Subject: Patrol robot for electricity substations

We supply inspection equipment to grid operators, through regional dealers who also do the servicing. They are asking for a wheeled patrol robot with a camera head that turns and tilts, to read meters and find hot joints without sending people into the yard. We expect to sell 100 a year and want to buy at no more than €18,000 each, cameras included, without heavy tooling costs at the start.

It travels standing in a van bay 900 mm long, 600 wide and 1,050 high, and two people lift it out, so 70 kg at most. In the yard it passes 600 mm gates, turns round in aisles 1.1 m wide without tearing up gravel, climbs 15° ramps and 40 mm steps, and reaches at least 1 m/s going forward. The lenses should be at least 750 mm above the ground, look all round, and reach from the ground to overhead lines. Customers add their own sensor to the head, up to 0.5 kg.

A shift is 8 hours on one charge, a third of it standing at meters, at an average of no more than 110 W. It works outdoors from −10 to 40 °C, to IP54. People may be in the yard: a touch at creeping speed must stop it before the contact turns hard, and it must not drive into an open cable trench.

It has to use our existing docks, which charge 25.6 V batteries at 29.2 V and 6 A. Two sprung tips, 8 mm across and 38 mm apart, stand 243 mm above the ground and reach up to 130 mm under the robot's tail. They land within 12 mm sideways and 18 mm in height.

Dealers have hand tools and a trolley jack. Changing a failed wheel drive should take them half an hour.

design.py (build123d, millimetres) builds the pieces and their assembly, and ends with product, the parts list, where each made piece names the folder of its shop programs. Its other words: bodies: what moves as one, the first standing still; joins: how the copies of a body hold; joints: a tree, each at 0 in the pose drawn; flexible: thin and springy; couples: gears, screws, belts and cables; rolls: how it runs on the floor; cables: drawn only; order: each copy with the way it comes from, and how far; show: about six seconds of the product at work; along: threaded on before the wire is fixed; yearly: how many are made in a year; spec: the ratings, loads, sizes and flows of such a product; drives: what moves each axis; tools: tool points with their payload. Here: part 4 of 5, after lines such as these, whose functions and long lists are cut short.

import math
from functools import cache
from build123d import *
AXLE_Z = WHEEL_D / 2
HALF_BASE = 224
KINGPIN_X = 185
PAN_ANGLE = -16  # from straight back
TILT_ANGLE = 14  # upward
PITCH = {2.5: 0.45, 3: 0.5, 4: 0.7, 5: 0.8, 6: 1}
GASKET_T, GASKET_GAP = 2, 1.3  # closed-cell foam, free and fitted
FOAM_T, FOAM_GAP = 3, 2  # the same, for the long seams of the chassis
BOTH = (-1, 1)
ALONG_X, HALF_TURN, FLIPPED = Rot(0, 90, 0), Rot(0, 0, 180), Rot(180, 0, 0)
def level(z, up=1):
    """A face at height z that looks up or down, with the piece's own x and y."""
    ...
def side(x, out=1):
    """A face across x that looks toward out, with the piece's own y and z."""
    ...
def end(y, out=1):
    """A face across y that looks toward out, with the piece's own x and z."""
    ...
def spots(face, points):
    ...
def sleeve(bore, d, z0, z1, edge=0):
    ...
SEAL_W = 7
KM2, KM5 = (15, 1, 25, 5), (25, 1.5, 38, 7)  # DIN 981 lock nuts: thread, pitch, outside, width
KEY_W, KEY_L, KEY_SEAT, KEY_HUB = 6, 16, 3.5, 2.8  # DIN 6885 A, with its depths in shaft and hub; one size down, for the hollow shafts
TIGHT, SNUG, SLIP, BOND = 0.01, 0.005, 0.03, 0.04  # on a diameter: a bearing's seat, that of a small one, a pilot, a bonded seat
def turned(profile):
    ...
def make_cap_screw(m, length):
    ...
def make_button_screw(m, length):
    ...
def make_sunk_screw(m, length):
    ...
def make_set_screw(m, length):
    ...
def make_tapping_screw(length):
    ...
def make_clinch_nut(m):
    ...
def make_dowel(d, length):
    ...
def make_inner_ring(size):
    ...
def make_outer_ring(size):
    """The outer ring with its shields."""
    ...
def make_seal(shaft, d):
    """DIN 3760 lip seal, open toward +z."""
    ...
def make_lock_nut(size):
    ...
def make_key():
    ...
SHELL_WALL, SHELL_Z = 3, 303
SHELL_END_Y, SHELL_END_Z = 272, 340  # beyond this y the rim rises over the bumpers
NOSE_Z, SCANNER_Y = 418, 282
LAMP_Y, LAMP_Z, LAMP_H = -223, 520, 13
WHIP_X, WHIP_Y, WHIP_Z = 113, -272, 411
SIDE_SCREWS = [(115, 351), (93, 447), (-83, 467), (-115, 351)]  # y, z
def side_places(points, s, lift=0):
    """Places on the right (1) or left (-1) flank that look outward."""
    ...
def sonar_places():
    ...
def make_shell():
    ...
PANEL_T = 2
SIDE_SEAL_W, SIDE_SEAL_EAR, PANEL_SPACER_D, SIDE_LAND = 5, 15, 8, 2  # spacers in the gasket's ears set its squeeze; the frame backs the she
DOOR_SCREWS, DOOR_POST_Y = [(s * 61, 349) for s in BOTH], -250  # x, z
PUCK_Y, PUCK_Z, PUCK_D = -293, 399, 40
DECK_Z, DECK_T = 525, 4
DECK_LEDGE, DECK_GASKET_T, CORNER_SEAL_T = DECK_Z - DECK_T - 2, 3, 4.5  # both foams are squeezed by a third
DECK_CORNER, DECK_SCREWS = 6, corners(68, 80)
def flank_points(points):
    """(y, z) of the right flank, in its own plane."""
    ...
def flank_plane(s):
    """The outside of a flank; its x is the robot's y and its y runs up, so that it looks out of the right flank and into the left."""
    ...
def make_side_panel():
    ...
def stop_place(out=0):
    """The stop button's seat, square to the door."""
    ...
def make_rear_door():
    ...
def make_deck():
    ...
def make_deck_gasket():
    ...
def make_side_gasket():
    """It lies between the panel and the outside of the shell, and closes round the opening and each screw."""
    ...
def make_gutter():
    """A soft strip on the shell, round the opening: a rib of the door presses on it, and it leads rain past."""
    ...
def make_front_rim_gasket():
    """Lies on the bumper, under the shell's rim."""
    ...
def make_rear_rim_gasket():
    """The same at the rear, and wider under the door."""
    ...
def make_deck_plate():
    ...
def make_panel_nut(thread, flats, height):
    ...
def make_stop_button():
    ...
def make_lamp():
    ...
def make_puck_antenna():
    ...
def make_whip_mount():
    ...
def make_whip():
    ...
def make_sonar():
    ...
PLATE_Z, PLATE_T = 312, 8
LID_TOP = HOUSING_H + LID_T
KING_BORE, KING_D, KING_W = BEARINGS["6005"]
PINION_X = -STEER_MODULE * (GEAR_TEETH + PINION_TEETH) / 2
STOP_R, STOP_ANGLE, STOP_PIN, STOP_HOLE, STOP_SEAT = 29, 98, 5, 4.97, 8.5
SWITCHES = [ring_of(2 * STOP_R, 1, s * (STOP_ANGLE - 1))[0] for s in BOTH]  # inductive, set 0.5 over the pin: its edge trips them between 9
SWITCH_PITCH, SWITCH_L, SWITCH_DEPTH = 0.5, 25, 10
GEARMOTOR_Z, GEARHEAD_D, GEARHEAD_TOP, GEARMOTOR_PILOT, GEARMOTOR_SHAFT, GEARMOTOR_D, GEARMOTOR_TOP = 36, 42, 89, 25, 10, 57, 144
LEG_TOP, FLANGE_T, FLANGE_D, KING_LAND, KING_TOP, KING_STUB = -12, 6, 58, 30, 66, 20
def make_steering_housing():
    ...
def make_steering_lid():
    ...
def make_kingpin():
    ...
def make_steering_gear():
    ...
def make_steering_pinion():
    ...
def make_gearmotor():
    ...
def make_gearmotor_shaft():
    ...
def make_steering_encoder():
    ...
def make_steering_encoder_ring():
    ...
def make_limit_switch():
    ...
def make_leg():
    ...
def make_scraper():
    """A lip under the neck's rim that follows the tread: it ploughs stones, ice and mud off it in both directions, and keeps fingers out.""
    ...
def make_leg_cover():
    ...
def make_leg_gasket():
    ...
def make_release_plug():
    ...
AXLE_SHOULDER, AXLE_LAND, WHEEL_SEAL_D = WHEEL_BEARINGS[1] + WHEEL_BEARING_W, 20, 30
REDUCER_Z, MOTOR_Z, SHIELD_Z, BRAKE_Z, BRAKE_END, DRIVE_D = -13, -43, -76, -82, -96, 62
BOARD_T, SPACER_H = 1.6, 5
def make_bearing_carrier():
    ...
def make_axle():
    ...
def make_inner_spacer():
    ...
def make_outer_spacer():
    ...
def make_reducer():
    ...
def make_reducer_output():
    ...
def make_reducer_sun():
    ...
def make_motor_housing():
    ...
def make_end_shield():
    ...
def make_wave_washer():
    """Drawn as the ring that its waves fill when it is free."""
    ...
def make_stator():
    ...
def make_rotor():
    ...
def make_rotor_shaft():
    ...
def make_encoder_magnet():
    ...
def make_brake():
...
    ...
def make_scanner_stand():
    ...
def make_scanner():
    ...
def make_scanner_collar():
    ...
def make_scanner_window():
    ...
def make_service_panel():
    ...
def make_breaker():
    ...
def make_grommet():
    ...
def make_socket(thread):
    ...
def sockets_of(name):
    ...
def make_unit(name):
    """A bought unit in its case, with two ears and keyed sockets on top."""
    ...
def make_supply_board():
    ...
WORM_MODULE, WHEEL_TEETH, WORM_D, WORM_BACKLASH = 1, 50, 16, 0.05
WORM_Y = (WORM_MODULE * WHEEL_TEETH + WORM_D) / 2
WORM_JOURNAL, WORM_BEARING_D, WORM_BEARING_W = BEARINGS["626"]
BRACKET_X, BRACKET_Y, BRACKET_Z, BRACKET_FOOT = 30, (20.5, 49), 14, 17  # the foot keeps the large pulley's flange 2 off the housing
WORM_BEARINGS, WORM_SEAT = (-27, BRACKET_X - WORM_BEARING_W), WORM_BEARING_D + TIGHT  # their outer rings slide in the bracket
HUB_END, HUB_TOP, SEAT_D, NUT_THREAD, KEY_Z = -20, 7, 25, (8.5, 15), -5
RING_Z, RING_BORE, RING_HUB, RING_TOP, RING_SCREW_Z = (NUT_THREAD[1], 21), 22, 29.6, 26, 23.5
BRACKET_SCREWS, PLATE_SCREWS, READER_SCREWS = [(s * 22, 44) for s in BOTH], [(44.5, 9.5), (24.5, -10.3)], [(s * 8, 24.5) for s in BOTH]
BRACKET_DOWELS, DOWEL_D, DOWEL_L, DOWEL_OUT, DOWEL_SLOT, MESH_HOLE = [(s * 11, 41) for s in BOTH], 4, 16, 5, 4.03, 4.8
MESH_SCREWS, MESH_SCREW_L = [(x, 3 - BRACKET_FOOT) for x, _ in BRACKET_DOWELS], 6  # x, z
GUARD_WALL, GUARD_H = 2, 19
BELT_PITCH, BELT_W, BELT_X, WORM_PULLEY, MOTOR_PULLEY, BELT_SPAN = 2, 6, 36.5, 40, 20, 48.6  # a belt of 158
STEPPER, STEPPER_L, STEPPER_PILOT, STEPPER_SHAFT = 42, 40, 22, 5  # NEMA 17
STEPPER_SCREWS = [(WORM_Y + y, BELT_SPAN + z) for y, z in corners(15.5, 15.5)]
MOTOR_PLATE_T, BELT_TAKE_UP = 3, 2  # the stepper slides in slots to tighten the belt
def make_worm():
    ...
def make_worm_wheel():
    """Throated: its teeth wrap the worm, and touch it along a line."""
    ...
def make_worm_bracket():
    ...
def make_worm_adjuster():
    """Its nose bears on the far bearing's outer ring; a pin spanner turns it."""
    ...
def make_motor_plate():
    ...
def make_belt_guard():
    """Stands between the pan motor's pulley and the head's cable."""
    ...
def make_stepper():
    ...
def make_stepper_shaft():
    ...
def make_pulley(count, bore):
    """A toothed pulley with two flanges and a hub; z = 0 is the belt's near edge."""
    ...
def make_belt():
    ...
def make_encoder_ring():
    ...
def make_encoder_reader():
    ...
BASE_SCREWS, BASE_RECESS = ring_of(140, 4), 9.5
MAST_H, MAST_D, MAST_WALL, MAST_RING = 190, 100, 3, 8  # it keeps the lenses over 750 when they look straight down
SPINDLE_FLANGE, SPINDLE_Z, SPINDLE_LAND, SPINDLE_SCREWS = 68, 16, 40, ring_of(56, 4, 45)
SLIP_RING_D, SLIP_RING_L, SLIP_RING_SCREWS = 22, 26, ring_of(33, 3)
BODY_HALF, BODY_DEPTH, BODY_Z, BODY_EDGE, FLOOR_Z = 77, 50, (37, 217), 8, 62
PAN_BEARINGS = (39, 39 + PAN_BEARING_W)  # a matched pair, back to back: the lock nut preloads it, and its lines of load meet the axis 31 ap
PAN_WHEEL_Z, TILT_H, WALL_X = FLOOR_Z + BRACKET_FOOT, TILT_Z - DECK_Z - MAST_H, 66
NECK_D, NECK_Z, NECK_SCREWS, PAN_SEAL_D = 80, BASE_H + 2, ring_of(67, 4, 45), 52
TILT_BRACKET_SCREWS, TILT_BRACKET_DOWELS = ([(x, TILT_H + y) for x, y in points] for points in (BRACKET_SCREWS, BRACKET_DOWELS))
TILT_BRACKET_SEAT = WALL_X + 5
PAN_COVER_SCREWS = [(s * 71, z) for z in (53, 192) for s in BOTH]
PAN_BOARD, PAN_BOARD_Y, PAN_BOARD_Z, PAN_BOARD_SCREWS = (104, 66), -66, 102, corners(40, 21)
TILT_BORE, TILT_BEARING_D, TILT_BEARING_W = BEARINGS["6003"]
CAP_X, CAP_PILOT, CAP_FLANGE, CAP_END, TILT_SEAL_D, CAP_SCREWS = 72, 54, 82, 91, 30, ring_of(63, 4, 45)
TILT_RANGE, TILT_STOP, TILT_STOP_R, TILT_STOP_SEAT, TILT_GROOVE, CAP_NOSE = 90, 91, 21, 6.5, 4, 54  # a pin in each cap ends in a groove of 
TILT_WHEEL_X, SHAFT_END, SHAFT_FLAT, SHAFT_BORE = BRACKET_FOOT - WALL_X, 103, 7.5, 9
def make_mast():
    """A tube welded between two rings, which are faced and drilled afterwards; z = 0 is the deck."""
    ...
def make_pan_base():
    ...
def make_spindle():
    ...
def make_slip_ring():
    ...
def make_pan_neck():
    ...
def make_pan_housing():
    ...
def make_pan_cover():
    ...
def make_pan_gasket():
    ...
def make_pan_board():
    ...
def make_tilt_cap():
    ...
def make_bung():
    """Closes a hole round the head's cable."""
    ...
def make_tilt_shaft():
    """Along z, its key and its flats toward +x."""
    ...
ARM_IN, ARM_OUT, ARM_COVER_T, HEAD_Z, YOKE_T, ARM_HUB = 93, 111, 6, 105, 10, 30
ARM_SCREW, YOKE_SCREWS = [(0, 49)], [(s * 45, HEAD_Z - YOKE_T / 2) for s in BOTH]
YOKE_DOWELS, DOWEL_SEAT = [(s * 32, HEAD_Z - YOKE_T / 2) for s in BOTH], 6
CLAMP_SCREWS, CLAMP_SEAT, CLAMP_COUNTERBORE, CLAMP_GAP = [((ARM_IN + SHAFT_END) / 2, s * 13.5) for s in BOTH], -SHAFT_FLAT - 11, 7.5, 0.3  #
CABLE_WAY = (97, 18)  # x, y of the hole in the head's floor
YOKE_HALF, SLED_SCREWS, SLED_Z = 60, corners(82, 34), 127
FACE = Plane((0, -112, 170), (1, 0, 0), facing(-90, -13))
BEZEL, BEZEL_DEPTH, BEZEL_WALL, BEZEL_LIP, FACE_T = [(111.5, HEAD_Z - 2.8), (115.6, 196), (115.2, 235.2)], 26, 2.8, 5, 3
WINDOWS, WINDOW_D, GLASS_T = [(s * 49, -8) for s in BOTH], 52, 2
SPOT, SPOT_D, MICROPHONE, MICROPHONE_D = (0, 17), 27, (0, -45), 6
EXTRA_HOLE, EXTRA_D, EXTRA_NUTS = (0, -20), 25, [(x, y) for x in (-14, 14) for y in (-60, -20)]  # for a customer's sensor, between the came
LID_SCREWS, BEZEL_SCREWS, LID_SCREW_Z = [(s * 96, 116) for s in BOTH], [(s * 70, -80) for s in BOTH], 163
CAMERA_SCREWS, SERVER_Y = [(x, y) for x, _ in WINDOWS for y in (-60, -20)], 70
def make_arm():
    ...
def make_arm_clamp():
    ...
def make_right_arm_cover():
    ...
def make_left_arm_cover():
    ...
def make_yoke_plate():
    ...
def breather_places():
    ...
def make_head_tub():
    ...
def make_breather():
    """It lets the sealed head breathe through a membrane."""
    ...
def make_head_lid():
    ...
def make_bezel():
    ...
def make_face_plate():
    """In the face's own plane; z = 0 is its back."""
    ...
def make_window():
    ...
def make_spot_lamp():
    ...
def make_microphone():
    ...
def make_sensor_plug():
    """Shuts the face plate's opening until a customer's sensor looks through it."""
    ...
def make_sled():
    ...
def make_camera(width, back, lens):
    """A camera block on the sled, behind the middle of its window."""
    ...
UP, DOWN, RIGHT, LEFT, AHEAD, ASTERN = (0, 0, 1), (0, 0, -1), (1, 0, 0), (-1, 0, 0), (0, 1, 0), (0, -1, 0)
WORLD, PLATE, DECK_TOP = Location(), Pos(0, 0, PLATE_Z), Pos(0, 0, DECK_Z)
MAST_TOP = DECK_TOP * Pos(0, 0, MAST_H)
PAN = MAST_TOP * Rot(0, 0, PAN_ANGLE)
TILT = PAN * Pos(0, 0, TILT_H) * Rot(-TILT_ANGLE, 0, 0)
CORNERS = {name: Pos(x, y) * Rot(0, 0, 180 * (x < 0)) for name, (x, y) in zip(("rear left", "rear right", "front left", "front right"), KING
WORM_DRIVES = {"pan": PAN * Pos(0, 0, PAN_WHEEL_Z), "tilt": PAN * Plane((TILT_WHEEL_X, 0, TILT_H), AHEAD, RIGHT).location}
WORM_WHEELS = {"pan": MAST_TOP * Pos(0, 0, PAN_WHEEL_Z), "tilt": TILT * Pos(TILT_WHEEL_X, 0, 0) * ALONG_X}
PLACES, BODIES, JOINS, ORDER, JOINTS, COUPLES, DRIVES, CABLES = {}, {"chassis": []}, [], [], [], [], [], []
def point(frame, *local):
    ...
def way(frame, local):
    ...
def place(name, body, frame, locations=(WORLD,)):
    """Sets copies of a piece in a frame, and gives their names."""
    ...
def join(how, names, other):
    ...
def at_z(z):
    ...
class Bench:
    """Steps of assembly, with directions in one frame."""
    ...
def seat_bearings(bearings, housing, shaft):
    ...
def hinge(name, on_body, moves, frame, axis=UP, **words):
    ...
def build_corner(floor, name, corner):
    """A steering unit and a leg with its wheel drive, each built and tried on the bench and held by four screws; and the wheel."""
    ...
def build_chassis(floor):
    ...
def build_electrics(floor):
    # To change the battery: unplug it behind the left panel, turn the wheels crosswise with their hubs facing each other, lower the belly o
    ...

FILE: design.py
def build_covers(floor):
    for s, name in zip(BOTH, ("Left side frame", "Right side frame")):
        bench = Bench(PLATE, name.lower())
        frame = bench.add(name, "chassis")
        join("press", bench.screws("M4 clinch nut", "chassis", [at * FLIPPED for at in side_places(SIDE_SCREWS, s, -SHELL_WALL - SHEET_T)], frame=WORLD), frame)
        floor.take(bench)
        floor.add("Side rail", "chassis", at=[Pos(s * RAIL_X, 0, SHEET_T)], travel=180)
        floor.screws("Rail screw", "chassis", spots(level(SHEET_T + RAIL_H), [(s * x, y) for x, y in RAIL_SCREWS]), 45)
    for turned_by in (WORLD, HALF_TURN, FLIPPED, HALF_TURN * FLIPPED):
        join("glue", floor.add("Skirt seal", "chassis", RIGHT, 20, frame=PLATE * Pos(0, 0, -PLATE_T / 2) * turned_by), ["Base plate-1"])
    for name, turned_by in (("Front", WORLD), ("Rear", HALF_TURN)):
        bumper = [f"{name} bumper-1"]
        join("glue", floor.add("Corner seal", "chassis", at=[WORLD, Pos(0, 2 * SHELL_END_Y - CORNER_SEAL_T) * HALF_TURN], frame=PLATE * turned_by), bumper)
        join("glue", floor.add(f"{name} rim gasket", "chassis", at=at_z(BUMPER_Z), travel=170), bumper)
    hood = Bench(WORLD, "shell")
    shell = hood.add("Shell", "chassis")
    join("glue", hood.add("Deck", "chassis"), shell)  # on a bead of polyurethane, which also takes up the shell's scatter
    join("glue", hood.add("Deck gasket", "chassis"), ["Deck-1"])
    join("glue", hood.add("Gutter", "chassis", ASTERN), shell)
    hood.panel_part("Lamp", "M22 panel nut", [Pos(0, LAMP_Y, LAMP_Z)], SHELL_WALL)
    for s in BOTH:
        at = [Pos(s * WHIP_X, WHIP_Y, WHIP_Z)]
        hood.put(place("Whip mount", "chassis", WORLD, at) + place("Whip", "chassis", WORLD, at), UP, 110)
        hood.screws("M10 panel nut", "chassis", [at[0] * Pos(0, 0, -SHELL_WALL) * FLIPPED])
    hood.panel_part("Ultrasonic sensor", "M12 panel nut", sonar_places(), SHELL_WALL)
    floor.take(hood, UP, 240)
    join("glue", floor.add("Scanner collar", "chassis", UP, 90, [Pos(0, SCANNER_Y, NOSE_Z)], WORLD), ["Scanner-1"])
    for s, name in zip(BOTH, ("left", "right")):
        flank = Bench(flank_plane(s).location, f"{name} panel")
        layer = lambda near, far: min(s * near, s * far)
        panel = flank.add("Side panel", "chassis", at=at_z(layer(FOAM_GAP, FOAM_GAP + PANEL_T)))
        join("glue", flank.add("Side gasket", "chassis", (0, 0, -s), at=at_z(layer(FOAM_GAP - FOAM_T, FOAM_GAP))), panel)
        flank.add("Panel spacer", "chassis", (0, 0, -s), at=spots(level(layer(0, FOAM_GAP)), flank_points(SIDE_SCREWS)))
        floor.take(flank, (0, 0, s), frame=flank.frame)
        floor.screws("Side panel screw", "chassis", side_places(SIDE_SCREWS, s, FOAM_GAP + PANEL_T), frame=WORLD)
    hatch = Bench(WORLD, "rear door")
    hatch.add("Rear door", "chassis")
    hatch.panel_part("Stop button", "M22 panel nut", [stop_place().location], 5)
    hatch.screws("Puck antenna", "chassis", [Pos(0, PUCK_Y, PUCK_Z)], 90)
    hatch.add("M10 panel nut", "chassis", at=[Pos(0, PUCK_Y, PUCK_Z - 4) * FLIPPED], path=[(0, 0, -9), (0, 60, 0)])
    floor.take(hatch, ASTERN)
    floor.screws("Door screw", "chassis", spots(end(DOOR_POST_Y - 6, -1), DOOR_SCREWS), 80, WORLD)


def fit_worm_wheel(bench, axis, body):
    frame = WORM_WHEELS[axis]
    lift = dict(path=[(0, 0, RING_TOP - HUB_END + 1), way(WORM_WHEELS["pan"].inverse() * PAN, (0, -120, 0))]) if axis == "pan" else dict(come=UP, travel=180)
    wheel = bench.add("Worm wheel", body, frame=frame, **lift)
    bench.add("Lock nut", body, at=at_z(HUB_TOP), frame=frame, **lift)
    clocked = frame * Rot(0, 0, PAN_ANGLE - 90) if axis == "pan" else frame  # its screw faces an open end of the housing
    bench.put(place("Encoder ring", body, clocked), frame=frame, **lift)
    bench.screws("Encoder set screw", body, [side((RING_BORE - SLIP) / 2 + 4)(0, RING_SCREW_Z)], 15, clocked)
    return wheel


def build_worm_drive(axis, wheel):
    frame, worm_body, rotor_body = WORM_DRIVES[axis], f"{axis} worm", f"{axis} rotor"
    spindle, motor = (frame * Pos(x, WORM_Y, z) * ALONG_X for x, z in ((0, 0), (BRACKET_X, BELT_SPAN)))
    wheel_angle = Vector(way(frame.inverse() * WORM_WHEELS[axis], RIGHT))
    meshed = spindle * Rot(0, 0, 270 + WHEEL_TEETH * (math.degrees(math.atan2(wheel_angle.Y, wheel_angle.X)) - 90))
    bench = Bench(spindle, f"{axis} worm drive")
    bench.add("Worm bracket", "pan body", frame=frame)
    runner = Bench(spindle, f"{axis} worm unit")
    worm = runner.add("Worm", worm_body, frame=meshed)
    for z, come in zip(WORM_BEARINGS, (DOWN, UP)):
        join("press", runner.bearing("Worm bearing", "pan body", worm_body, at_z(z), come, 40)[1:], worm)
    bench.take(runner, UP, 70)
    bench.screws("Mesh screw", "pan body", spots(end(BRACKET_DOWELS[0][1] + DOWEL_D / 2 + MESH_SCREW_L), MESH_SCREWS), frame=frame)
    bench.add("Encoder reader", "pan body", frame=frame)
    bench.screws("Reader screw", "pan body", spots(level(BRACKET_Z + 4.5), READER_SCREWS), frame=frame)
    bench.add("Motor plate", "pan body", RIGHT, frame=frame)
    bench.screws("Motor plate screw", "pan body", spots(side(BRACKET_X + MOTOR_PLATE_T), PLATE_SCREWS), frame=frame)
    bench.add("Worm adjuster", "pan body", DOWN, 20, at_z(WORM_BEARINGS[0]))  # turned in until the end play is gone
    stepper = bench.put(place("Stepper", "pan body", motor) + place("Stepper shaft", rotor_body, motor), DOWN)
    guarded = STEPPER_SCREWS[::2] if axis == "pan" else []
    bench.screws("Stepper screw", "pan body", spots(side(BRACKET_X + MOTOR_PLATE_T), [p for p in STEPPER_SCREWS if p not in guarded]), frame=frame)
    if guarded:
        bench.add("Belt guard", "pan body", RIGHT, frame=frame)
        bench.screws("Guard screw", "pan body", spots(side(BRACKET_X + MOTOR_PLATE_T + GUARD_WALL), guarded), frame=frame)
    pulleys = []
    for name, body, z, shaft in (("Worm pulley", worm_body, 0, WORM_JOURNAL), ("Motor pulley", rotor_body, BELT_SPAN, STEPPER_SHAFT)):
        at = frame * Pos(BELT_X, WORM_Y, z) * ALONG_X * Rot(0, 0, 90)
        pulleys += bench.add(name, body, frame=at)
        bench.screws("Pulley set screw", body, [side((shaft - SLIP) / 2 + 5)(0, BELT_W + 4.4)], frame=at)
    belt = place("Belt", "pan body", frame)
    bench.steps.append({"put": belt, "in_place": "wound"})  # an endless belt, laid over both pulleys with the stepper slid in
    hinge(f"{axis} worm", "pan body", worm_body, spindle)
    hinge(f"{axis} motor", "pan body", rotor_body, motor)
    COUPLES.append({"follows": f"{axis} worm", "drive": axis, "ratio": -WHEEL_TEETH, "between": worm + wheel})
    COUPLES.append({"follows": f"{axis} motor", "drive": f"{axis} worm", "between": pulleys[::-1], "belt": belt[0]})
    rated, speed = {"pan": (4, 60), "tilt": (6, 30)}[axis]  # the stepper gives 0.13 N m at 1000 rpm and 0.23 at 500; x 2 x 50, 35 %
    DRIVES.append({"joint": axis, "by": stepper, "rated": rated, "peak": 8, "speed": speed})
    return bench


def build_pan_tilt(floor):
    hinge("pan", "chassis", "pan body", PAN * Pos(0, 0, PAN_BEARINGS[1]), range=[-180, 180])  # the controller's; the slip ring would let it run on
    hinge("tilt", "pan body", "head", TILT, LEFT, range=[-TILT_RANGE - TILT_ANGLE, TILT_RANGE - TILT_ANGLE])
    key = [Pos(SEAT_D / 2 - KEY_SEAT, 0, KEY_Z)]
    unit = Bench(PAN, "pan-tilt unit")
    spindle = unit.add("Pan spindle", "chassis", frame=MAST_TOP)
    join("press", unit.add("Key", "chassis", RIGHT, 20, key, WORM_WHEELS["pan"]), spindle)

    body = Bench(PAN, "pan body")
    housing = body.add("Pan housing", "pan body")
    dowels = spots(level(FLOOR_Z + DOWEL_OUT, -1), BRACKET_DOWELS) + spots(side(DOWEL_OUT - WALL_X, -1), TILT_BRACKET_DOWELS)
    join("press", body.screws("Bracket dowel", "pan body", dowels, 50), housing)
    seat_bearings([body.bearing("Pan bearing", "pan body", "chassis", at_z(z), DOWN) for z in PAN_BEARINGS[::-1]], housing, spindle)  # the thin outer rings are a light press fit, K6, and the neck clamps them
    neck = body.add("Pan neck", "pan body", DOWN)
    body.screws("Neck screw", "pan body", spots(level(NECK_Z, -1), NECK_SCREWS))
    join("press", body.add("Pan seal", "pan body", DOWN, at=at_z(NECK_Z)), neck)
    unit.take(body)
    pan_wheel = fit_worm_wheel(unit, "pan", "chassis")
    unit.take(build_worm_drive("pan", pan_wheel), AHEAD)
    unit.screws("Pan bracket screw", "pan body", spots(level(BODY_Z[0] + 12, -1), BRACKET_SCREWS), 70)

    axle = Bench(TILT * ALONG_X, "tilt shaft")
    shaft = axle.add("Tilt shaft", "head")
    join("press", axle.add("Key", "head", RIGHT, 20, key, WORM_WHEELS["tilt"]), shaft)
    tilt_wheel = fit_worm_wheel(axle, "tilt", "head")
    unit.take(axle, LEFT, 200)
    for k, turned_by in enumerate((WORLD, HALF_TURN)):
        cap = Bench(PAN * Pos(0, 0, TILT_H) * turned_by * ALONG_X, f"tilt cap {k + 1}")
        seat = cap.add("Tilt cap", "pan body")
        seat_bearings([cap.bearing("Tilt bearing", "pan body", "head", at_z(CAP_X), DOWN)], seat, shaft)
        join("press", cap.add("Tilt stop pin", "pan body", at=[Pos(-TILT_STOP_R, 0, CAP_END - TILT_STOP_SEAT)]), seat)
        unit.take(cap, UP, 50, frame=cap.frame)  # by a sleeve on the inner ring, through the seal's empty seat
        unit.screws("Cap screw", "pan body", spots(level(CAP_FLANGE), CAP_SCREWS), frame=cap.frame)
        join("press", unit.add("Tilt seal", "pan body", at=[Pos(0, 0, CAP_END) * FLIPPED], frame=cap.frame), seat)
    unit.take(build_worm_drive("tilt", tilt_wheel), path=[(0, 0, 9), (DOWEL_OUT + 1, 0, 0), (0, 100, 0)])
    unit.screws("Tilt bracket screw", "pan body", spots(side(-TILT_BRACKET_SEAT, -1), TILT_BRACKET_SCREWS))
    for turned_by in (WORLD, HALF_TURN):
        join("glue", unit.add("Pan gasket", "pan body", ASTERN, frame=PAN * turned_by), housing)
    unit.add("Slip ring", "chassis", DOWN, frame=MAST_TOP)
    unit.screws("Slip ring screw", "chassis", spots(level(SPINDLE_Z - 2.5, -1), SLIP_RING_SCREWS), frame=MAST_TOP)
    unit.add("Pan base", "chassis", DOWN, frame=MAST_TOP)
    unit.screws("Spindle screw", "chassis", spots(level(BASE_RECESS, -1), SPINDLE_SCREWS), frame=MAST_TOP)
    unit.add("Mast", "chassis", DOWN, frame=DECK_TOP)
    for s, pair in zip(BOTH, (BASE_SCREWS[2:], BASE_SCREWS[:2])):  # they come in from outside, between the mast's rings
        unit.screws("Mast screw", "chassis", spots(level(MAST_H - MAST_RING, -1), pair), frame=DECK_TOP, after=(80 * s, 80 * s, 0))
    unit.add("Deck plate", "chassis", DOWN, frame=DECK_TOP)
    unit.screws("Base screw", "chassis", spots(level(-DECK_T, -1), BASE_SCREWS), frame=DECK_TOP)
    floor.take(unit)
    floor.screws("Deck screw", "chassis", spots(level(0), DECK_SCREWS), frame=DECK_TOP)


def close_pan_body(floor):
    """Last of all: the leads of slip ring, motors, encoders and head are plugged into the board while its cover stands off."""
    front = Bench(PAN * Pos(0, -GASKET_GAP), "front cover")
    front.add("Pan cover", "pan body")
    board = front.frame * end(PAN_BOARD_Y)(0, PAN_BOARD_Z)
    front.add("Pan-tilt board", "pan body", frame=board)
    front.screws("Pan board screw", "pan body", spots(level(BOARD_T), PAN_BOARD_SCREWS), frame=board)
    floor.take(front, ASTERN, frame=PAN)
    floor.add("Pan cover", "pan body", ASTERN, 30, frame=PAN * HALF_TURN * Pos(0, -GASKET_GAP))
    floor.screws("Pan cover screw", "pan body", [at for s in BOTH for at in spots(end(s * (BODY_DEPTH + GASKET_GAP + 3), s), PAN_COVER_SCREWS)], 30, PAN)


def build_head(floor):
    sides = (TILT, TILT * HALF_TURN)
    join("press", floor.add("Cable bung", "head", UP, 30, at_z(CAP_END - 4), TILT * ALONG_X), ["Tilt shaft-1"])
    floor.add("Arm", "head", RIGHT, 30, frame=sides[0])
    yoke = Bench(TILT, "yoke")
    bridge = yoke.add("Yoke plate", "head")
    join("press", yoke.screws("Yoke dowel", "head", [at for s in BOTH for at in spots(side(s * (ARM_IN - DOWEL_SEAT), s), YOKE_DOWELS)]), bridge)
    floor.take(yoke, path=[(-10, 0, 0), (0, 0, 60)], frame=TILT)
    floor.add("Arm", "head", RIGHT, 30, frame=sides[1])
    for frame, cover, s in zip(sides, ("Right arm cover", "Left arm cover"), (RIGHT, LEFT)):
        floor.screws("Yoke screw", "head", spots(side(ARM_OUT - 8), YOKE_SCREWS), frame=frame)
        floor.add("Arm clamp", "head", DOWN, 30, frame=frame)
        floor.screws("Arm clamp screw", "head", spots(level(CLAMP_SEAT, -1), CLAMP_SCREWS), 40, frame)
        floor.add(cover, "head", s, frame=TILT)
        floor.screws("Arm cover screw", "head", spots(side(ARM_OUT + ARM_COVER_T), ARM_SCREW), frame=frame)
    tub = floor.add("Head tub", "head", frame=TILT)
    join("press", floor.screws("Breather", "head", breather_places(), 15, TILT), tub)
    join("press", floor.add("Cable bung", "head", UP, 90, [Pos(*CABLE_WAY, HEAD_Z)], TILT), tub)
    sled = Bench(TILT, "camera sled")
    tray = sled.add("Camera sled", "head")
    join("press", sled.screws("M4 clinch nut", "head", spots(level(SLED_Z, -1), ears("Video server", 0, SERVER_Y) + EXTRA_NUTS)), tray)
    for name, (x, _) in zip(("Zoom camera", "Thermal camera"), WINDOWS):
        sled.add(name, "head", at=[Pos(x, 0)])
    sled.screws("Camera screw", "head", spots(level(SLED_Z, -1), CAMERA_SCREWS))
    sled.add("Video server", "head", at=[Pos(0, SERVER_Y, SLED_Z + FRAME_T)])
    sled.screws("Rack screw", "head", spots(level(SLED_Z + FRAME_T + EAR_T), ears("Video server", 0, SERVER_Y)))
    floor.take(sled, frame=TILT)
    floor.screws("Sled screw", "head", spots(level(SLED_Z + FRAME_T), SLED_SCREWS), 50, TILT)
    floor.add("Head lid", "head", frame=TILT)
    floor.screws("Lid screw", "head", spots(level(LID_SCREW_Z - 3, -1), LID_SCREWS), 110, TILT)
    face = Bench(TILT * FACE.offset(-BEZEL_LIP - FACE_T).location, "face")
    plate = face.add("Face plate", "head")
    for name, spot in (("Camera window", WINDOWS[0]), ("Thermal window", WINDOWS[1]), ("Spot lamp", SPOT), ("Microphone", MICROPHONE)):
        join("glue", face.add(name, "head", DOWN, 20, [Pos(*spot)]), plate)
    join("press", face.add("Sensor plug", "head", UP, 20, [Pos(*EXTRA_HOLE, FACE_T)]), plate)
    join("glue", face.add("Bezel", "head", ASTERN, frame=TILT), plate)
    floor.take(face, ASTERN, frame=TILT)
    floor.screws("Bezel screw", "head", spots(level(HEAD_Z - BEZEL_WALL, -1), BEZEL_SCREWS), frame=TILT)


LINE = Bench(PLATE)
build_chassis(LINE)
ROLLING = [build_corner(LINE, name, corner) for name, corner in CORNERS.items()]
build_electrics(LINE)
build_covers(LINE)
build_pan_tilt(LINE)
build_head(LINE)
close_pan_body(LINE)


BEND = 3.3  # radius, in diameters
SUPPLY_PLUGS = {"logic": (-50, 24), "converter": (-24, 24), "pan-tilt": (2, 24), "contactor": (34, 24), "left fan": (-58, 2), "right fan": (58, 2), "left drives": (-58, -12), "right drives": (58, -12),
                "charging socket": (-46, -25), "charging contacts": (-20, -25), "lamp": (2, -25), "control": (18.5, -25), "stop": (43.5, -25)}
PAN_PLUGS = {"slip ring": (0, -20), "pan motor": (-27, -18.5), "tilt motor": (27, -18.5), "pan encoder": (-30, 10), "tilt encoder": (-42, -3), "head": (38, 3)}
SENSOR_PLUGS = {"drive": (-13, -5), "brake": (-13, 8), "programming": (13, 0)}


def via(frame, *points, body="chassis"):
    return [(body, Vector(point(frame, *p))) for p in points]


def out_of(at, length, body="chassis", shift=(0, 0)):
    return via(at, (*shift, 0), (*shift, length), body=body)


def socket(name, k, length, copy=0, **words):
    """From the floor of a unit's socket straight out."""
    return out_of(PLACES[name][copy] * level(UNITS[name][2] - SOCKET_DEPTH)(*sockets_of(name)[k]), length, **words)


def supply_plug(name, height):
    return out_of(PLACES["Supply board"][0] * level(BOARD_T)(*SUPPLY_PLUGS[name]), height - SPACER_H - BOARD_T)


def pan_plug(name, length):
    return out_of(PLACES["Pan-tilt board"][0] * level(BOARD_T)(*PAN_PLUGS[name]), length, "pan body")


def tail(name, depth, length, copy=0, **words):
    """From the back of a part in a panel."""
    return out_of(PLACES[name][copy] * level(-depth, -1)(0, 0), length, **words)


def cable(d, start, between, finish, colour="black"):
    """Straight runs and round bends, from one end over corners to the other end."""
    run, through = [*start, *between, *finish[::-1]], []
    run = [b for a, b in zip([None, *run], run) if not a or (b[1] - a[1]).length > 1]
    legs = [(b - a).normalized() for (_, a), (_, b) in zip(run, run[1:])]
    for (body, corner), before, after in zip(run, [legs[0], *legs], [*legs, legs[-1]]):
        reach = BEND * d * math.tan(math.radians(before.get_angle(after)) / 2)
        for spot, heading in [(corner - before * reach, before), (corner + after * reach, after)][:1 + (reach > 0.2)]:
            through.append([body, [round(v, 2) for v in spot], [round(v, 3) for v in heading]])
    CABLES.append({"d": d, "finish": f"{colour} rubber", "through": through})


def drive_socket(copy, k, height, **words):
    """Sockets count from the robot's middle outward."""
    return socket("Servo drive", k if copy > 1 else 5 - k, height - UNITS["Servo drive"][2] + SOCKET_DEPTH, copy, **words)


def drive_side(copy, inboard, endward, height):
    """One of the four sockets beside that row."""
    (x, y), spare = KINGPINS[copy], SIDE_SOCKETS["Servo drive"]
    k = next(k for k, (u, v) in enumerate(spare) if (v * x > 0) == inboard and (u * y > 0) == endward)
    return socket("Servo drive", 6 + k, height - UNITS["Servo drive"][2] + SOCKET_DEPTH, copy)


def wire_corner(copy, name):
    x, y = KINGPINS[copy]
    sx, sy, leg = math.copysign(1, x), math.copysign(1, y), f"{name} leg"
    near = lambda *points: via(PLATE, *((x + sx * u, y + sy * v, z) for u, v, z in points))  # outward and endward of the kingpin
    upright = CORNERS[name] * Pos(0, 0, AXLE_Z)
    in_leg = lambda *points: via(upright, *points, body=leg)
    board_x, (board_z, board_y), brake_y = BRAKE_END - SPACER_H + 2.1, SENSOR_PLUGS["drive"], SENSOR_PLUGS["brake"][1]
    for d, v, colour, way_up in ((5, 2.2, "orange", [(-72, 0, 22.5), (-72, 0, 78)]), (4, -2.5, "black", [(board_x, board_y, -board_z), (board_x, board_y, 36), (-72, -7 * sx * sy, 76)])):
        top, v = 112 + 3 * v, v * sx * sy
        cable(d, drive_socket(copy, 5, top, shift=(0, v * 1.1)), [*via(CORNERS[name] * PLATE, (0.6, v, top)), *in_leg((0.6, v, 161.6), (-40, v, 116.5))], in_leg(*way_up), colour)
    cable(2, in_leg((-88, 0, 24), (-88, 0, 35)), [], in_leg((board_x - 1, brake_y, -board_z), (board_x - 1, brake_y, 35)))
    cable(5, drive_socket(copy, 4, 132), [], near((PINION_X, -GEARMOTOR_D / 2, 132)), "orange")
    cable(3, drive_socket(copy, 3, 58, shift=(0, 4 * sx)), [], near((-11, -19, 58), (-26, -45, 58)))
    (switch_x, switch_y), switch_top = SWITCHES[1], LID_TOP - SWITCH_DEPTH + SWITCH_L
    cable(2.5, drive_socket(copy, 3, 72), [], near((switch_x, -switch_y, switch_top), (switch_x, -switch_y, 72)))
    cable(2.5, drive_socket(copy, 3, 82, shift=(0, -4 * sx)), near((8, -50, 82), (14, 0, 82)), near((switch_x, switch_y, switch_top), (switch_x, switch_y, 82)))
    pit_x, lead_y = PIT_X - KINGPIN_X, BUMPER_LEADS[0][1] - HALF_BASE
    cable(3, drive_side(copy, False, True, 50), near((16, -48, 50), (29, -20, 54), (29, 24, 54), (20, 46, 54), (pit_x, lead_y, 39)), [*tail("Pit sensor", 18, 0, (3, 2, 0, 1)[copy])[:1], *near((pit_x, lead_y, 15))])


def wire_chassis():
    at = lambda *points: via(PLATE, *points)
    breaker_x = BREAKER[0]
    cable(9, at(*((BATTERY_PLUGS["power"], 0, z) for z in (BATTERY_Z[1] + 12, 108))), at((-104, -165, 108)), at((breaker_x, -224, 60), (breaker_x, -224, 108)), "red")
    cable(9, at((breaker_x, -212, 48), (breaker_x, -192, 48)), [], socket("Fuse block", 1, 24), "red")
    cable(8, socket("Fuse block", 3, 46), [], socket("Contactor", 2, 36), "red")
    cable(7, socket("Contactor", 3, 54), at((-84, -188, 72)), drive_socket(0, 1, 72), "red")
    cable(7, socket("Contactor", 1, 34), at((98, -168, 54)), drive_socket(1, 1, 56), "red")
    for rear, s in enumerate(BOTH):
        cable(7, drive_socket(rear, 0, 70), [], drive_socket(rear + 2, 0, 70), "red")
        cable(4, drive_socket(rear, 2, 92), [], drive_socket(rear + 2, 2, 92), "violet")
        cable(4, socket("Computer", 6 + 5 * rear, 22), at((s * 100, 162, 60), (s * 102, 97, 60)), drive_socket(rear + 2, 1, 60), "violet")
        fan_x, fan_y = FAN_SOCKETS[rear]
        cable(3, supply_plug(("left fan", "right fan")[rear], 20), at((s * 94, -176, 20)), tail("Fan socket", 16, 12, rear))
        cable(3, at((s * 177, -FAN_SIZE / 2, -24), (s * 177, -104, -24)), at((s * 150, -66, -84), (s * 112, -112, -24), (s * 60, -100, -40)), at((fan_x, fan_y, -PLATE_T - 7), (fan_x, fan_y, -70)))  # slack to lower the belly
        cable(4.5, supply_plug(("left drives", "right drives")[rear], 44), [], drive_side(rear, True, True, 44), "yellow")
        cable(4.5, drive_side(rear, False, False, 58), [], drive_side(rear + 2, False, False, 58), "yellow")
        cable(3, tail("Whip mount", 14, 14, rear), at((s * 78, -250, 71), (s * 74, -180, 150)), socket("Router", 6 * rear, 32))
        cable(3.5, tail("Ultrasonic sensor", 26, 14, 1 - rear), at((s * 66, 290, 50), (s * 72, 200, 88)), socket("Computer", 5 * rear, 28))
        x, z = CONTACTS[rear]
        cable(3, at(*((x, y, z + TERMINAL + LUG_L) for y in (CHARGE_Y[0] + CONTACT_T + 1, -254))), at((s * 2, CHARGE_LEADS[0][1], -40), (s * 2, CHARGE_LEADS[0][1], 26)), out_of(PLACES["Supply board"][0] * level(BOARD_T)(*SUPPLY_PLUGS["charging contacts"]), 20, shift=(2 * s, 0)), ("black", "red")[rear])
    cable(5, socket("Fuse block", 0, 30), [], supply_plug("logic", 48.5), "red")
    cable(4, socket("Contactor", 0, 20), [], supply_plug("contactor", 52))
    cable(4, tail("Charging socket", 16, 16), at((-22, -205, 36)), supply_plug("charging socket", 30), "red")
    cable(3, tail("Lamp", 18, 20), at((2, -203, 130)), supply_plug("lamp", 40))
    cable(4, tail("Stop button", 36, 22), at((46, -240, 134), (-40, -236, 132), (-122, -150, RELAY_Z + 16)), socket("Safety relay", 0, 26), "yellow")  # slack to lift the door off
    cable(6, supply_plug("stop", 72), at((0, -190, 92), (-60, -196, 94), (-140, -120, 90)), socket("Safety relay", 1, 36), "yellow")
    (edge_x, edge_y), skirt_y = BUMPER_LEADS[2], BUMPER_PLAN[2][1] + 2
    for s, k, reach in ((-1, 2, 46), (1, 3, 26)):
        lead = at((-EDGE_LEAD[0], s * skirt_y, 8.9), (-EDGE_LEAD[0], s * (skirt_y - 18), 15), (edge_x, s * (edge_y + 20), 2), (edge_x, s * edge_y, 2), (edge_x, s * edge_y, 42))
        cable(2.5, lead, at((-166, s * 262, 100), (-168, s * 200, 136), (-150, s * 110, RELAY_Z + 12)), socket("Safety relay", k, reach), "yellow")
    cable(4, at(*((BATTERY_PLUGS["data"], 0, z) for z in (BATTERY_Z[1] + 12, 104))), at((-112, 70, 86), (-84, 186, 104), (-20, 196, 115.5)), socket("Computer", 3, 56), "violet")
    cable(4, tail("Service port", 16, 18), at((30, -214, 100), (31, -186, 150)), socket("Router", 4, 30), "blue")
    cable(3, tail("Puck antenna", 12, 12), at((-8, -262, 68), (-14, -200, 150)), socket("Router", 2, 40))
    cable(4, supply_plug("converter", 30), at((-24, -124, 28), (-88, -124, 28), (-88, -70, 66), (-88, 150, 66)), socket("Converter", 0, 50), "red")
    cable(4, socket("Converter", 1, 44.5), [], socket("Computer", 9, 0)[:1], "red")
    cable(3, socket("Converter", 2, 24), at((88, 172, 40), (88, 172, 80), (88, 120, 122), (88, -160, 122)), socket("Router", 5, 22), "red")
    cable(4, socket("Computer", 1, 18), at((-90, 158, 75), (-90, -130, 75), (-76, -144, 134)), socket("Router", 1, 24), "blue")
    cable(3, socket("Computer", 4, 18), at((96, 158, 104), (96, -203, 104)), supply_plug("control", 104))
    cable(6, at((0, SCANNER_Y, SCANNER_Z - 8), (0, SCANNER_Y, SCANNER_Z - 32)), at((0, 236, 70)), socket("Computer", 2, 50))
    for name, k, height in (("Inertial unit", 7, 60.5), ("Loudspeaker", 8, 60.5)):
        cable(3, socket(name, 0, height - UNITS[name][2] + SOCKET_DEPTH), [], socket("Computer", k, 18))
    ring = lambda y, z: at((0, y, DECK_Z + MAST_H - PLATE_Z + SPINDLE_Z - 2.5), (0, y, z))
    cable(5, ring(-3, 160), at((110, -3, 160), (104, -174, 130), (2, -154, 96)), supply_plug("pan-tilt", 60)[:1], "red")
    cable(4, ring(3, 170), at((102, 3, 170), (102, -150, 172)), [*socket("Router", 3, 30), *at((30, -150, 172))], "blue")


def wire_pan_tilt():
    body, head = (lambda *points: via(PAN, *points, body="pan body")), (lambda *points: via(TILT, *points, body="head"))
    cable(5.5, body((0, 0, SPINDLE_Z + SLIP_RING_L + 6), (0, 0, PAN_BOARD_Z - PAN_PLUGS["slip ring"][1])), [], pan_plug("slip ring", 0)[:1])
    plug_x, plug_z = PAN_PLUGS["tilt motor"][0], PAN_BOARD_Z - PAN_PLUGS["tilt motor"][1]
    for axis, corners_ in (("pan", [(-plug_x, WORM_Y, PAN_WHEEL_Z + BELT_SPAN), (-plug_x, 10, plug_z)]), ("tilt", [(TILT_WHEEL_X + BELT_SPAN, -30, TILT_H + WORM_Y), (plug_x, -30, plug_z)])):
        cable(4, via(WORM_DRIVES[axis], (BRACKET_X - STEPPER_L, WORM_Y, BELT_SPAN), body="pan body"), body(*corners_), pan_plug(f"{axis} motor", 0)[:1], "orange")
        cable(2.5, via(WORM_DRIVES[axis], (-12, 24, BRACKET_Z + 2), (-30 if axis == "pan" else -36, 24, BRACKET_Z + 2), body="pan body"), [], pan_plug(f"{axis} encoder", 28))
    x, y = CABLE_WAY  # this cable is threaded from the head, its small plug first; it hangs in a bow in front of the tilt shaft, which lasts for the whole range
    cable(4, pan_plug("head", 42), [*body((59, -24, TILT_H - 22), (59, -64, TILT_H - 2)), *head((44, -32, 0), (44, 0, 0), (ARM_OUT + 1, 0, 0), (ARM_OUT + 1, 0, 24), (ARM_OUT, y, 46), (ARM_OUT, y, 62), (x, y, 86), (x, y, 176))],
          socket("Video server", 4, 34, body="head"), "blue")
    for k, (name, back) in zip((0, 3), (("Zoom camera", 22), ("Thermal camera", -5))):
        cable(3, via(PLACES[name][0], (0, back, 174), (0, back + 12, 174), body="head"), [], socket("Video server", k, 32, body="head"))
    cable(2.5, tail("Spot lamp", 22, 14, body="head"), [], socket("Video server", 2, 38, body="head"))
    cable(2, tail("Microphone", 5, 10, body="head"), head((-21, -70, 140), (-21, 30, 140), (-18, 34, 164)), socket("Video server", 1, 22, body="head"))


for corner_number, corner_name in enumerate(CORNERS):
    wire_corner(corner_number, corner_name)
wire_chassis()
wire_pan_tilt()


def copies(name, piece):
    return [at * piece for at in PLACES[name]]


if __name__ == "__main__":
    assembly = Compound(children=[
        *copies("Base plate", make_base_plate()),  # Base plate
        *copies("Belly", make_belly()),  # Belly
        *copies("Belly gasket", make_belly_gasket()),  # Belly gasket
        *copies("Drain valve", make_drain_valve()),  # Drain valve
        *copies("Battery tray", make_battery_tray()),  # Battery tray
        *copies("Air baffle", make_air_baffle()),  # Air baffle
        *copies("Side rail", make_side_rail()),  # Side rail
        *copies("Vent hood", make_vent_hood()),  # Vent hood
        *copies("Fan", make_fan()),  # Fan
        *copies("Fan filter", make_fan_filter()),  # Fan filter
        *copies("Fan socket", make_socket(FAN_THREAD)),  # Fan socket
        *copies("Skirt seal", make_skirt_seal()),  # Skirt seal

        *copies("Corner seal", make_corner_seal()),  # Corner seal
        *copies("Front rim gasket", make_front_rim_gasket()),  # Front rim gasket
        *copies("Rear rim gasket", make_rear_rim_gasket()),  # Rear rim gasket
        *copies("Front bumper", make_front_bumper()),  # Front bumper
        *copies("Rear bumper", make_rear_bumper()),  # Rear bumper
        *copies("Left bumper rib", make_left_bumper_rib()),  # Left bumper rib
        *copies("Right bumper rib", make_right_bumper_rib()),  # Right bumper rib
        *copies("Sensor bracket", make_sensor_bracket()),  # Sensor bracket
        *copies("Safety edge", make_safety_edge()),  # Safety edge
        *copies("Bumper grommet", make_bumper_grommet()),  # Bumper grommet
        *copies("Service panel", make_service_panel()),  # Service panel
        *copies("Charge box", make_charge_box()),  # Charge box
        *copies("Charging contact", make_contact()),  # Charging contact
        *copies("Contact lug", make_contact_lug()),  # Contact lug
        *copies("Terminal washer", turned(sleeve(4.3, 9, 0, 0.5))),  # Terminal washer
        *copies("Breaker", make_breaker()),  # Breaker
        *copies("Charging socket", make_socket(16)),  # Charging socket
        *copies("Service port", make_socket(22)),  # Service port
        *copies("Cable grommet", make_grommet()),  # Cable grommet
        *copies("M10 panel nut", make_panel_nut(10, 14, 3)),  # M10 panel nut
        *copies("M12 panel nut", make_panel_nut(12, 15, 3)),  # M12 panel nut
        *copies("M16 panel nut", make_panel_nut(16, 19, 3)),  # M16 panel nut
        *copies("M18 panel nut", make_panel_nut(18, 24, 4)),  # M18 panel nut
        *copies("M22 panel nut", make_panel_nut(22, 26, 4)),  # M22 panel nut
        *copies("M4 clinch nut", make_clinch_nut(4)),  # M4 clinch nut
        *copies("M5 clinch nut", make_clinch_nut(5)),  # M5 clinch nut
        *copies("Steering housing", make_steering_housing()),  # Steering housing
        *copies("Steering lid", make_steering_lid()),  # Steering lid
        *copies("Kingpin", make_kingpin()),  # Kingpin
        *copies("Kingpin bearing outer ring", make_outer_ring("6005")),  # Kingpin bearing outer ring
        *copies("Kingpin bearing inner ring", make_inner_ring("6005")),  # Kingpin bearing inner ring
        *copies("Kingpin seal", make_seal(KING_LAND, KING_D)),  # Kingpin seal
        *copies("Kingpin dowel", make_dowel(4, 12)),  # Kingpin dowel
        *copies("Housing dowel", make_dowel(5, 16)),  # Housing dowel
        *copies("Stop pin", make_dowel(STOP_PIN, 16)),  # Stop pin
        *copies("Key", make_key()),  # Key
        *copies("Lock nut", make_lock_nut(KM5)),  # Lock nut
        *copies("Steering gear", make_steering_gear()),  # Steering gear
        *copies("Steering pinion", make_steering_pinion()),  # Steering pinion
        *copies("Gearmotor", make_gearmotor()),  # Gearmotor
        *copies("Gearmotor shaft", make_gearmotor_shaft()),  # Gearmotor shaft
        *copies("Limit switch", make_limit_switch()),  # Limit switch
        *copies("Steering encoder", make_steering_encoder()),  # Steering encoder
        *copies("Steering encoder ring", make_steering_encoder_ring()),  # Steering encoder ring
        *copies("Leg", make_leg()),  # Leg
        *copies("Scraper", make_scraper()),  # Scraper
        *copies("Leg cover", make_leg_cover()),  # Leg cover
        *copies("Leg gasket", make_leg_gasket()),  # Leg gasket
        *copies("Release plug", make_release_plug()),  # Release plug
        *copies("Bearing carrier", make_bearing_carrier()),  # Bearing carrier
        *copies("Axle", make_axle()),  # Axle
        *copies("Axle seal", make_seal(AXLE_LAND, WHEEL_SEAL_D)),  # Axle seal
        *copies("Wheel bearing outer ring", make_outer_ring("6202")),  # Wheel bearing outer ring
        *copies("Wheel bearing inner ring", make_inner_ring("6202")),  # Wheel bearing inner ring
        *copies("Outer spacer", make_outer_spacer()),  # Outer spacer
        *copies("Inner spacer", make_inner_spacer()),  # Inner spacer
        *copies("Axle nut", make_lock_nut(KM2)),  # Axle nut
        *copies("Reducer", make_reducer()),  # Reducer
        *copies("Reducer output", make_reducer_output()),  # Reducer output
        *copies("Reducer sun", make_reducer_sun()),  # Reducer sun
        *copies("Motor housing", make_motor_housing()),  # Motor housing
        *copies("End shield", make_end_shield()),  # End shield
        *copies("Stator", make_stator()),  # Stator
        *copies("Rotor", make_rotor()),  # Rotor
        *copies("Rotor shaft", make_rotor_shaft()),  # Rotor shaft
        *copies("Rotor bearing outer ring", make_outer_ring("688")),  # Rotor bearing outer ring
        *copies("Rotor bearing inner ring", make_inner_ring("688")),  # Rotor bearing inner ring
        *copies("Wave washer", make_wave_washer()),  # Wave washer
        *copies("Brake", make_brake()),  # Brake
        *copies("Brake disc", make_brake_disc()),  # Brake disc
        *copies("Encoder magnet", make_encoder_magnet()),  # Encoder magnet
        *copies("Encoder board", make_encoder_board()),  # Encoder board
        *copies("Encoder board spacer", make_board_spacer(2.5)),  # Encoder board spacer
        *copies("Wheel", make_wheel()),  # Wheel
        *copies("Tyre", make_tyre()),  # Tyre
        *copies("Battery", make_battery()),  # Battery
        *copies("Battery pad", make_battery_pad()),  # Battery pad
        *copies("Battery strap", make_battery_strap()),  # Battery strap
        *copies("Servo drive", make_unit("Servo drive")),  # Servo drive
        *copies("Converter", make_unit("Converter")),  # Converter
        *copies("Inertial unit", make_unit("Inertial unit")),  # Inertial unit
        *copies("Pit sensor", make_pit_sensor()),  # Pit sensor
        *copies("Safety relay", make_unit("Safety relay")),  # Safety relay
        *copies("Loudspeaker", make_unit("Loudspeaker")),  # Loudspeaker
        *copies("Computer", make_unit("Computer")),  # Computer
        *copies("Router", make_unit("Router")),  # Router
        *copies("Contactor", make_unit("Contactor")),  # Contactor
        *copies("Fuse block", make_unit("Fuse block")),  # Fuse block
        *copies("Supply board", make_supply_board()),  # Supply board
        *copies("Supply board spacer", make_board_spacer(3)),  # Supply board spacer
        *copies("Pedestal", make_pedestal()),  # Pedestal
        *copies("Pedestal web", make_pedestal_web()),  # Pedestal web
        *copies("Scanner stand", make_scanner_stand()),  # Scanner stand
        *copies("Scanner", make_scanner()),  # Scanner
        *copies("Scanner window", make_scanner_window()),  # Scanner window
        *copies("Left side frame", make_left_side_frame()),  # Left side frame
        *copies("Right side frame", make_right_side_frame()),  # Right side frame
        *copies("Shell", make_shell()),  # Shell
        *copies("Side panel", make_side_panel()),  # Side panel
        *copies("Rear door", make_rear_door()),  # Rear door
        *copies("Deck", make_deck()),  # Deck
        *copies("Deck gasket", make_deck_gasket()),  # Deck gasket
        *copies("Side gasket", make_side_gasket()),  # Side gasket
        *copies("Panel spacer", turned(sleeve(4.3, PANEL_SPACER_D, 0, FOAM_GAP))),  # Panel spacer
        *copies("Gutter", make_gutter()),  # Gutter
        *copies("Scanner collar", make_scanner_collar()),  # Scanner collar
        *copies("Cable bung", make_bung()),  # Cable bung
        *copies("Deck plate", make_deck_plate()),  # Deck plate
        *copies("Lamp", make_lamp()),  # Lamp
        *copies("Stop button", make_stop_button()),  # Stop button
        *copies("Puck antenna", make_puck_antenna()),  # Puck antenna
        *copies("Whip mount", make_whip_mount()),  # Whip mount
        *copies("Whip", make_whip()),  # Whip
        *copies("Ultrasonic sensor", make_sonar()),  # Ultrasonic sensor
        *copies("Mast", make_mast()),  # Mast
        *copies("Pan base", make_pan_base()),  # Pan base
        *copies("Pan spindle", make_spindle()),  # Pan spindle
        *copies("Slip ring", make_slip_ring()),  # Slip ring
        *copies("Pan housing", make_pan_housing()),  # Pan housing
        *copies("Pan bearing outer ring", make_outer_ring("7907")),  # Pan bearing outer ring
        *copies("Pan bearing inner ring", make_inner_ring("7907")),  # Pan bearing inner ring
        *copies("Pan neck", make_pan_neck()),  # Pan neck
        *copies("Pan seal", make_seal(SPINDLE_LAND, PAN_SEAL_D)),  # Pan seal
        *copies("Worm wheel", make_worm_wheel()),  # Worm wheel
        *copies("Encoder ring", make_encoder_ring()),  # Encoder ring
        *copies("Encoder reader", make_encoder_reader()),  # Encoder reader
        *copies("Worm bracket", make_worm_bracket()),  # Worm bracket
        *copies("Bracket dowel", make_dowel(DOWEL_D, DOWEL_L)),  # Bracket dowel
        *copies("Worm adjuster", make_worm_adjuster()),  # Worm adjuster
        *copies("Worm", make_worm()),  # Worm
        *copies("Worm bearing outer ring", make_outer_ring("626")),  # Worm bearing outer ring
        *copies("Worm bearing inner ring", make_inner_ring("626")),  # Worm bearing inner ring
        *copies("Motor plate", make_motor_plate()),  # Motor plate
        *copies("Stepper", make_stepper()),  # Stepper
        *copies("Stepper shaft", make_stepper_shaft()),  # Stepper shaft
        *copies("Worm pulley", make_pulley(WORM_PULLEY, WORM_JOURNAL)),  # Worm pulley
        *copies("Motor pulley", make_pulley(MOTOR_PULLEY, STEPPER_SHAFT)),  # Motor pulley
        *copies("Belt", make_belt()),  # Belt
        *copies("Belt guard", make_belt_guard()),  # Belt guard
        *copies("Tilt shaft", make_tilt_shaft()),  # Tilt shaft
        *copies("Tilt cap", make_tilt_cap()),  # Tilt cap
        *copies("Tilt bearing outer ring", make_outer_ring("6003")),  # Tilt bearing outer ring
        *copies("Tilt bearing inner ring", make_inner_ring("6003")),  # Tilt bearing inner ring
        *copies("Tilt seal", make_seal(TILT_BORE - SLIP, TILT_SEAL_D)),  # Tilt seal
        *copies("Tilt stop pin", make_dowel(STOP_PIN, 12)),  # Tilt stop pin
        *copies("Pan cover", make_pan_cover()),  # Pan cover
        *copies("Pan gasket", make_pan_gasket()),  # Pan gasket
        *copies("Pan-tilt board", make_pan_board()),  # Pan-tilt board
        *copies("Arm", make_arm()),  # Arm
        *copies("Arm clamp", make_arm_clamp()),  # Arm clamp
        *copies("Yoke plate", make_yoke_plate()),  # Yoke plate
        *copies("Yoke dowel", make_dowel(4, 2 * DOWEL_SEAT)),  # Yoke dowel
        *copies("Right arm cover", make_right_arm_cover()),  # Right arm cover
        *copies("Left arm cover", make_left_arm_cover()),  # Left arm cover
        *copies("Head tub", make_head_tub()),  # Head tub
        *copies("Breather", make_breather()),  # Breather
        *copies("Head lid", make_head_lid()),  # Head lid
        *copies("Bezel", make_bezel()),  # Bezel
        *copies("Face plate", make_face_plate()),  # Face plate
        *copies("Camera sled", make_sled()),  # Camera sled
        *copies("Zoom camera", make_camera(50, 22, 44)),  # Zoom camera
        *copies("Thermal camera", make_camera(44, -5, 36)),  # Thermal camera
        *copies("Video server", make_unit("Video server")),  # Video server
        *copies("Camera window", make_window()),  # Camera window
        *copies("Thermal window", make_window()),  # Thermal window
        *copies("Spot lamp", make_spot_lamp()),  # Spot lamp
        *copies("Microphone", make_microphone()),  # Microphone
        *copies("Sensor plug", make_sensor_plug()),  # Sensor plug
        *copies("Fan screw", make_tapping_screw(19)),  # Fan screw
        *copies("Belly screw", make_button_screw(4, 8)),  # Belly screw
        *copies("Bumper screw", make_button_screw(5, 10)),  # Bumper screw
        *copies("Edge screw", make_button_screw(4, 10)),  # Edge screw
        *copies("Service panel screw", make_button_screw(4, 8)),  # Service panel screw
        *copies("Contact screw", make_cap_screw(4, 8)),  # Contact screw
        *copies("Terminal screw", make_cap_screw(4, 6)),  # Terminal screw
        *copies("Charge box screw", make_tapping_screw(19)),  # Charge box screw
        *copies("Carrier screw", make_cap_screw(4, 16)),  # Carrier screw
        *copies("Reducer screw", make_cap_screw(4, 16)),  # Reducer screw
        *copies("Motor bolt", make_cap_screw(3, 50)),  # Motor bolt
        *copies("Encoder board screw", make_cap_screw(2.5, 12)),  # Encoder board screw
        *copies("Leg cover screw", make_cap_screw(3, 10)),  # Leg cover screw
        *copies("Scraper screw", make_sunk_screw(3, 8)),  # Scraper screw
        *copies("Kingpin screw", make_sunk_screw(5, 12)),  # Kingpin screw
        *copies("Gearmotor screw", make_sunk_screw(4, 12)),  # Gearmotor screw
        *copies("Steering bolt", make_cap_screw(6, 50)),  # Steering bolt
        *copies("Steering encoder screw", make_cap_screw(3, 10)),  # Steering encoder screw
        *copies("Encoder set screw", make_set_screw(3, 4)),  # Encoder set screw
        *copies("Wheel screw", make_cap_screw(5, 16)),  # Wheel screw
        *copies("Strap screw", make_button_screw(5, 10)),  # Strap screw
        *copies("Unit screw", make_cap_screw(4, 10)),  # Unit screw
        *copies("Supply board screw", make_cap_screw(3, 12)),  # Supply board screw
        *copies("Pedestal screw", make_cap_screw(5, 10)),  # Pedestal screw
        *copies("Web screw", make_cap_screw(4, 8)),  # Web screw
        *copies("Rack screw", make_cap_screw(4, 8)),  # Rack screw
        *copies("Scanner screw", make_cap_screw(4, 8)),  # Scanner screw
        *copies("Stand screw", make_button_screw(4, 10)),  # Stand screw
        *copies("Rail screw", make_cap_screw(6, 35)),  # Rail screw
        *copies("Side panel screw", make_button_screw(4, 12)),  # Side panel screw
        *copies("Door screw", make_cap_screw(4, 12)),  # Door screw
        *copies("Spindle screw", make_cap_screw(4, 12)),  # Spindle screw
        *copies("Slip ring screw", make_cap_screw(3, 8)),  # Slip ring screw
        *copies("Mast screw", make_cap_screw(5, 16)),  # Mast screw
        *copies("Base screw", make_cap_screw(5, 12)),  # Base screw
        *copies("Neck screw", make_sunk_screw(4, 20)),  # Neck screw
        *copies("Pan bracket screw", make_cap_screw(4, 20)),  # Pan bracket screw
        *copies("Tilt bracket screw", make_cap_screw(4, 12)),  # Tilt bracket screw
        *copies("Mesh screw", make_set_screw(3, MESH_SCREW_L)),  # Mesh screw
        *copies("Reader screw", make_cap_screw(2.5, 8)),  # Reader screw
        *copies("Motor plate screw", make_button_screw(3, 8)),  # Motor plate screw
        *copies("Stepper screw", make_button_screw(3, 6)),  # Stepper screw
        *copies("Guard screw", make_button_screw(3, 8)),  # Guard screw
        *copies("Pulley set screw", make_set_screw(3, 5)),  # Pulley set screw
        *copies("Cap screw", make_cap_screw(3, 12)),  # Cap screw
        *copies("Pan board screw", make_tapping_screw(9.5)),  # Pan board screw
        *copies("Pan cover screw", make_cap_screw(3, 10)),  # Pan cover screw
        *copies("Deck screw", make_sunk_screw(5, 10)),  # Deck screw
        *copies("Arm clamp screw", make_cap_screw(4, 20)),  # Arm clamp screw
        *copies("Yoke screw", make_cap_screw(4, 20)),  # Yoke screw
        *copies("Arm cover screw", make_sunk_screw(4, 12)),  # Arm cover screw
        *copies("Camera screw", make_cap_screw(3, 8)),  # Camera screw
        *copies("Sled screw", make_cap_screw(4, 35)),  # Sled screw
        *copies("Lid screw", make_tapping_screw(13)),  # Lid screw
        *copies("Bezel screw", make_tapping_screw(13)),  # Bezel screw
    ])

AL, AL_SHEET, SHAFT_STEEL = "aluminium 6061-T6", "aluminium 5052-H32", "alloy steel 42CrMo4"
WHITE, IVORY, BELLY_GREY, BUMPER_GREY, DECK_GREY, LEG_GREY = "#f2f3f4 paint", "#e6e5e0 paint", "#747a88 paint", "#8b9398 paint", "#6f7682 paint", "#262b35 paint"
GEARMOTOR = "geared brushless servo motor 57 mm, 24 V 40 W, 20:1"
WHEEL_MOTOR = "frameless brushless motor 50 x 14, 7 pole pairs, 24 V 100 W, 0.48 N m"
REDUCER = "planetary reducer 62 mm, two stages, 25:1, 25 N m, output with a 12 mm hexagon socket"
BRAKE = "spring-applied brake 48 mm, 24 V 7 W, held open at 12 V, 0.62 N m, with latching hand release"
ENCODER = "hollow absolute encoder 44 mm, bore 20, 5 V"
STEPPER_MOTOR = "stepper motor NEMA 17, 1.2 A, 0.4 N m"
PAN_BEARING = "angular-contact ball bearing 7907 35x55x10, 25 degrees, matched for preload"
SCANNER = "16-line laser scanner 103 x 76, 12 V 9 W"
WHIP = "whip antenna 2.4 and 5 GHz with M10 mount"


def made(folder, material, finish, threads=None):
    return {"folder": folder, "material": material, "finish": finish, **({"threads": threads} if threads else {})}


def bought(name, grams, finish, threads=None):
    return {"bought": name, "grams": grams, "finish": finish, **({"threads": threads} if threads else {})}


def seal(shaft, d):
    return {**bought(f"shaft seal DIN 3760 {shaft}x{d}x{SEAL_W} NBR", 8, "black rubber"), "material": "rubber NBR"}


def male(d, pitch, z0, z1):
    return {"male": True, "d": d, "pitch": pitch, "from": [0, 0, z0], "to": [0, 0, z1]}


def female(d, pitch, z0, z1):
    return {**male(d, pitch, z0, z1), "male": False}


def tapped_in(face, points, m, depth):
    return [{"male": False, "d": m, "pitch": PITCH[m], "from": point(at, 0, 0, 0), "to": point(at, 0, 0, -depth)} for at in spots(face, points)]


def steered(rear_left, rear_right, front_left, front_right):
    return {f"{name} steer": angle for name, angle in zip(CORNERS, (rear_left, rear_right, front_left, front_right))}


CAMERA_THREADS = tapped_in(level(SLED_Z + FRAME_T, -1), [(0, y) for _, y in CAMERA_SCREWS[:2]], 3, 7)
SPIN = round(math.degrees(math.atan2(HALF_BASE, KINGPIN_X)))  # the wheels' angle for turning on the spot

product = {
    "name": "Substation inspection robot",
    "yearly": 100,
    "pieces": {
        "Base plate": made("base_plate", AL, "aluminium"),
        "Belly": made("belly", AL_SHEET, BELLY_GREY),
        "Belly gasket": made("belly_gasket", "foam", "black rubber"),
        "Drain valve": {**bought("push-in duckbill drain valve for a hole of 8", 0.3, "black rubber"), "material": "rubber EPDM"},
        "Battery tray": made("battery_tray", AL_SHEET, BELLY_GREY),
        "Air baffle": made("air_baffle", "foam", "black rubber"),
        "Side rail": made("side_rail", AL, "aluminium"),
        "Vent hood": made("vent_hood", "PA12", BELLY_GREY),
        "Fan": bought("fan 80 x 80 x 10, 24 V 2 W", 45, "black plastic"),
        "Fan filter": {**bought("washable dust filter mat 62 x 79 x 4", 1, "black rubber"), "material": "foam"},
        "Fan socket": bought("keyed two-pole panel socket M12", 8, "steel", [male(12, 1, 0, -16)]),
        "Skirt seal": {**bought("self-adhesive closed-cell foam tape 8 x 4", 1, "black rubber"), "material": "foam"},
        "Corner seal": made("corner_seal", "foam", "black rubber"),
        "Front rim gasket": made("front_rim_gasket", "foam", "black rubber"),
        "Rear rim gasket": made("rear_rim_gasket", "foam", "black rubber"),
        "Front bumper": made("front_bumper", AL_SHEET, BUMPER_GREY),
        "Rear bumper": made("rear_bumper", AL_SHEET, BUMPER_GREY),
        "Left bumper rib": made("left_bumper_rib", AL_SHEET, BUMPER_GREY),
        "Right bumper rib": made("right_bumper_rib", AL_SHEET, BUMPER_GREY),
        "Sensor bracket": made("sensor_bracket", AL_SHEET, BUMPER_GREY),
        "Safety edge": bought("safety edge of foam with a polyurethane skin on a self-adhesive aluminium back, cut to shape, 30 deep, 20 of travel, 8.2 kohm", 240, "#8b9398 plastic"),
        "Bumper grommet": {**bought("sleeve grommet 7 x 3.4 x 4", 0.3, "black rubber"), "material": "rubber EPDM"},
        "Service panel": made("service_panel", AL_SHEET, "aluminium"),
        "Charge box": made("charge_box", "PA12", BELLY_GREY),
        "Charging contact": made("contact", "brass C360", "nickel"),
        "Contact lug": bought("tinned ring terminal M4, 2.5 mm2, bent", 1.2, "steel"),
        "Terminal washer": {"bought": "DIN137 M4"},
        "Breaker": bought("push-pull circuit breaker 48 V DC 50 A, M12", 45, "black plastic", [male(12, 1, 0, -12)]),
        "Charging socket": bought("keyed charging socket GX16, 10 A, with cap", 15, "steel", [male(16, 1, 0, -16)]),
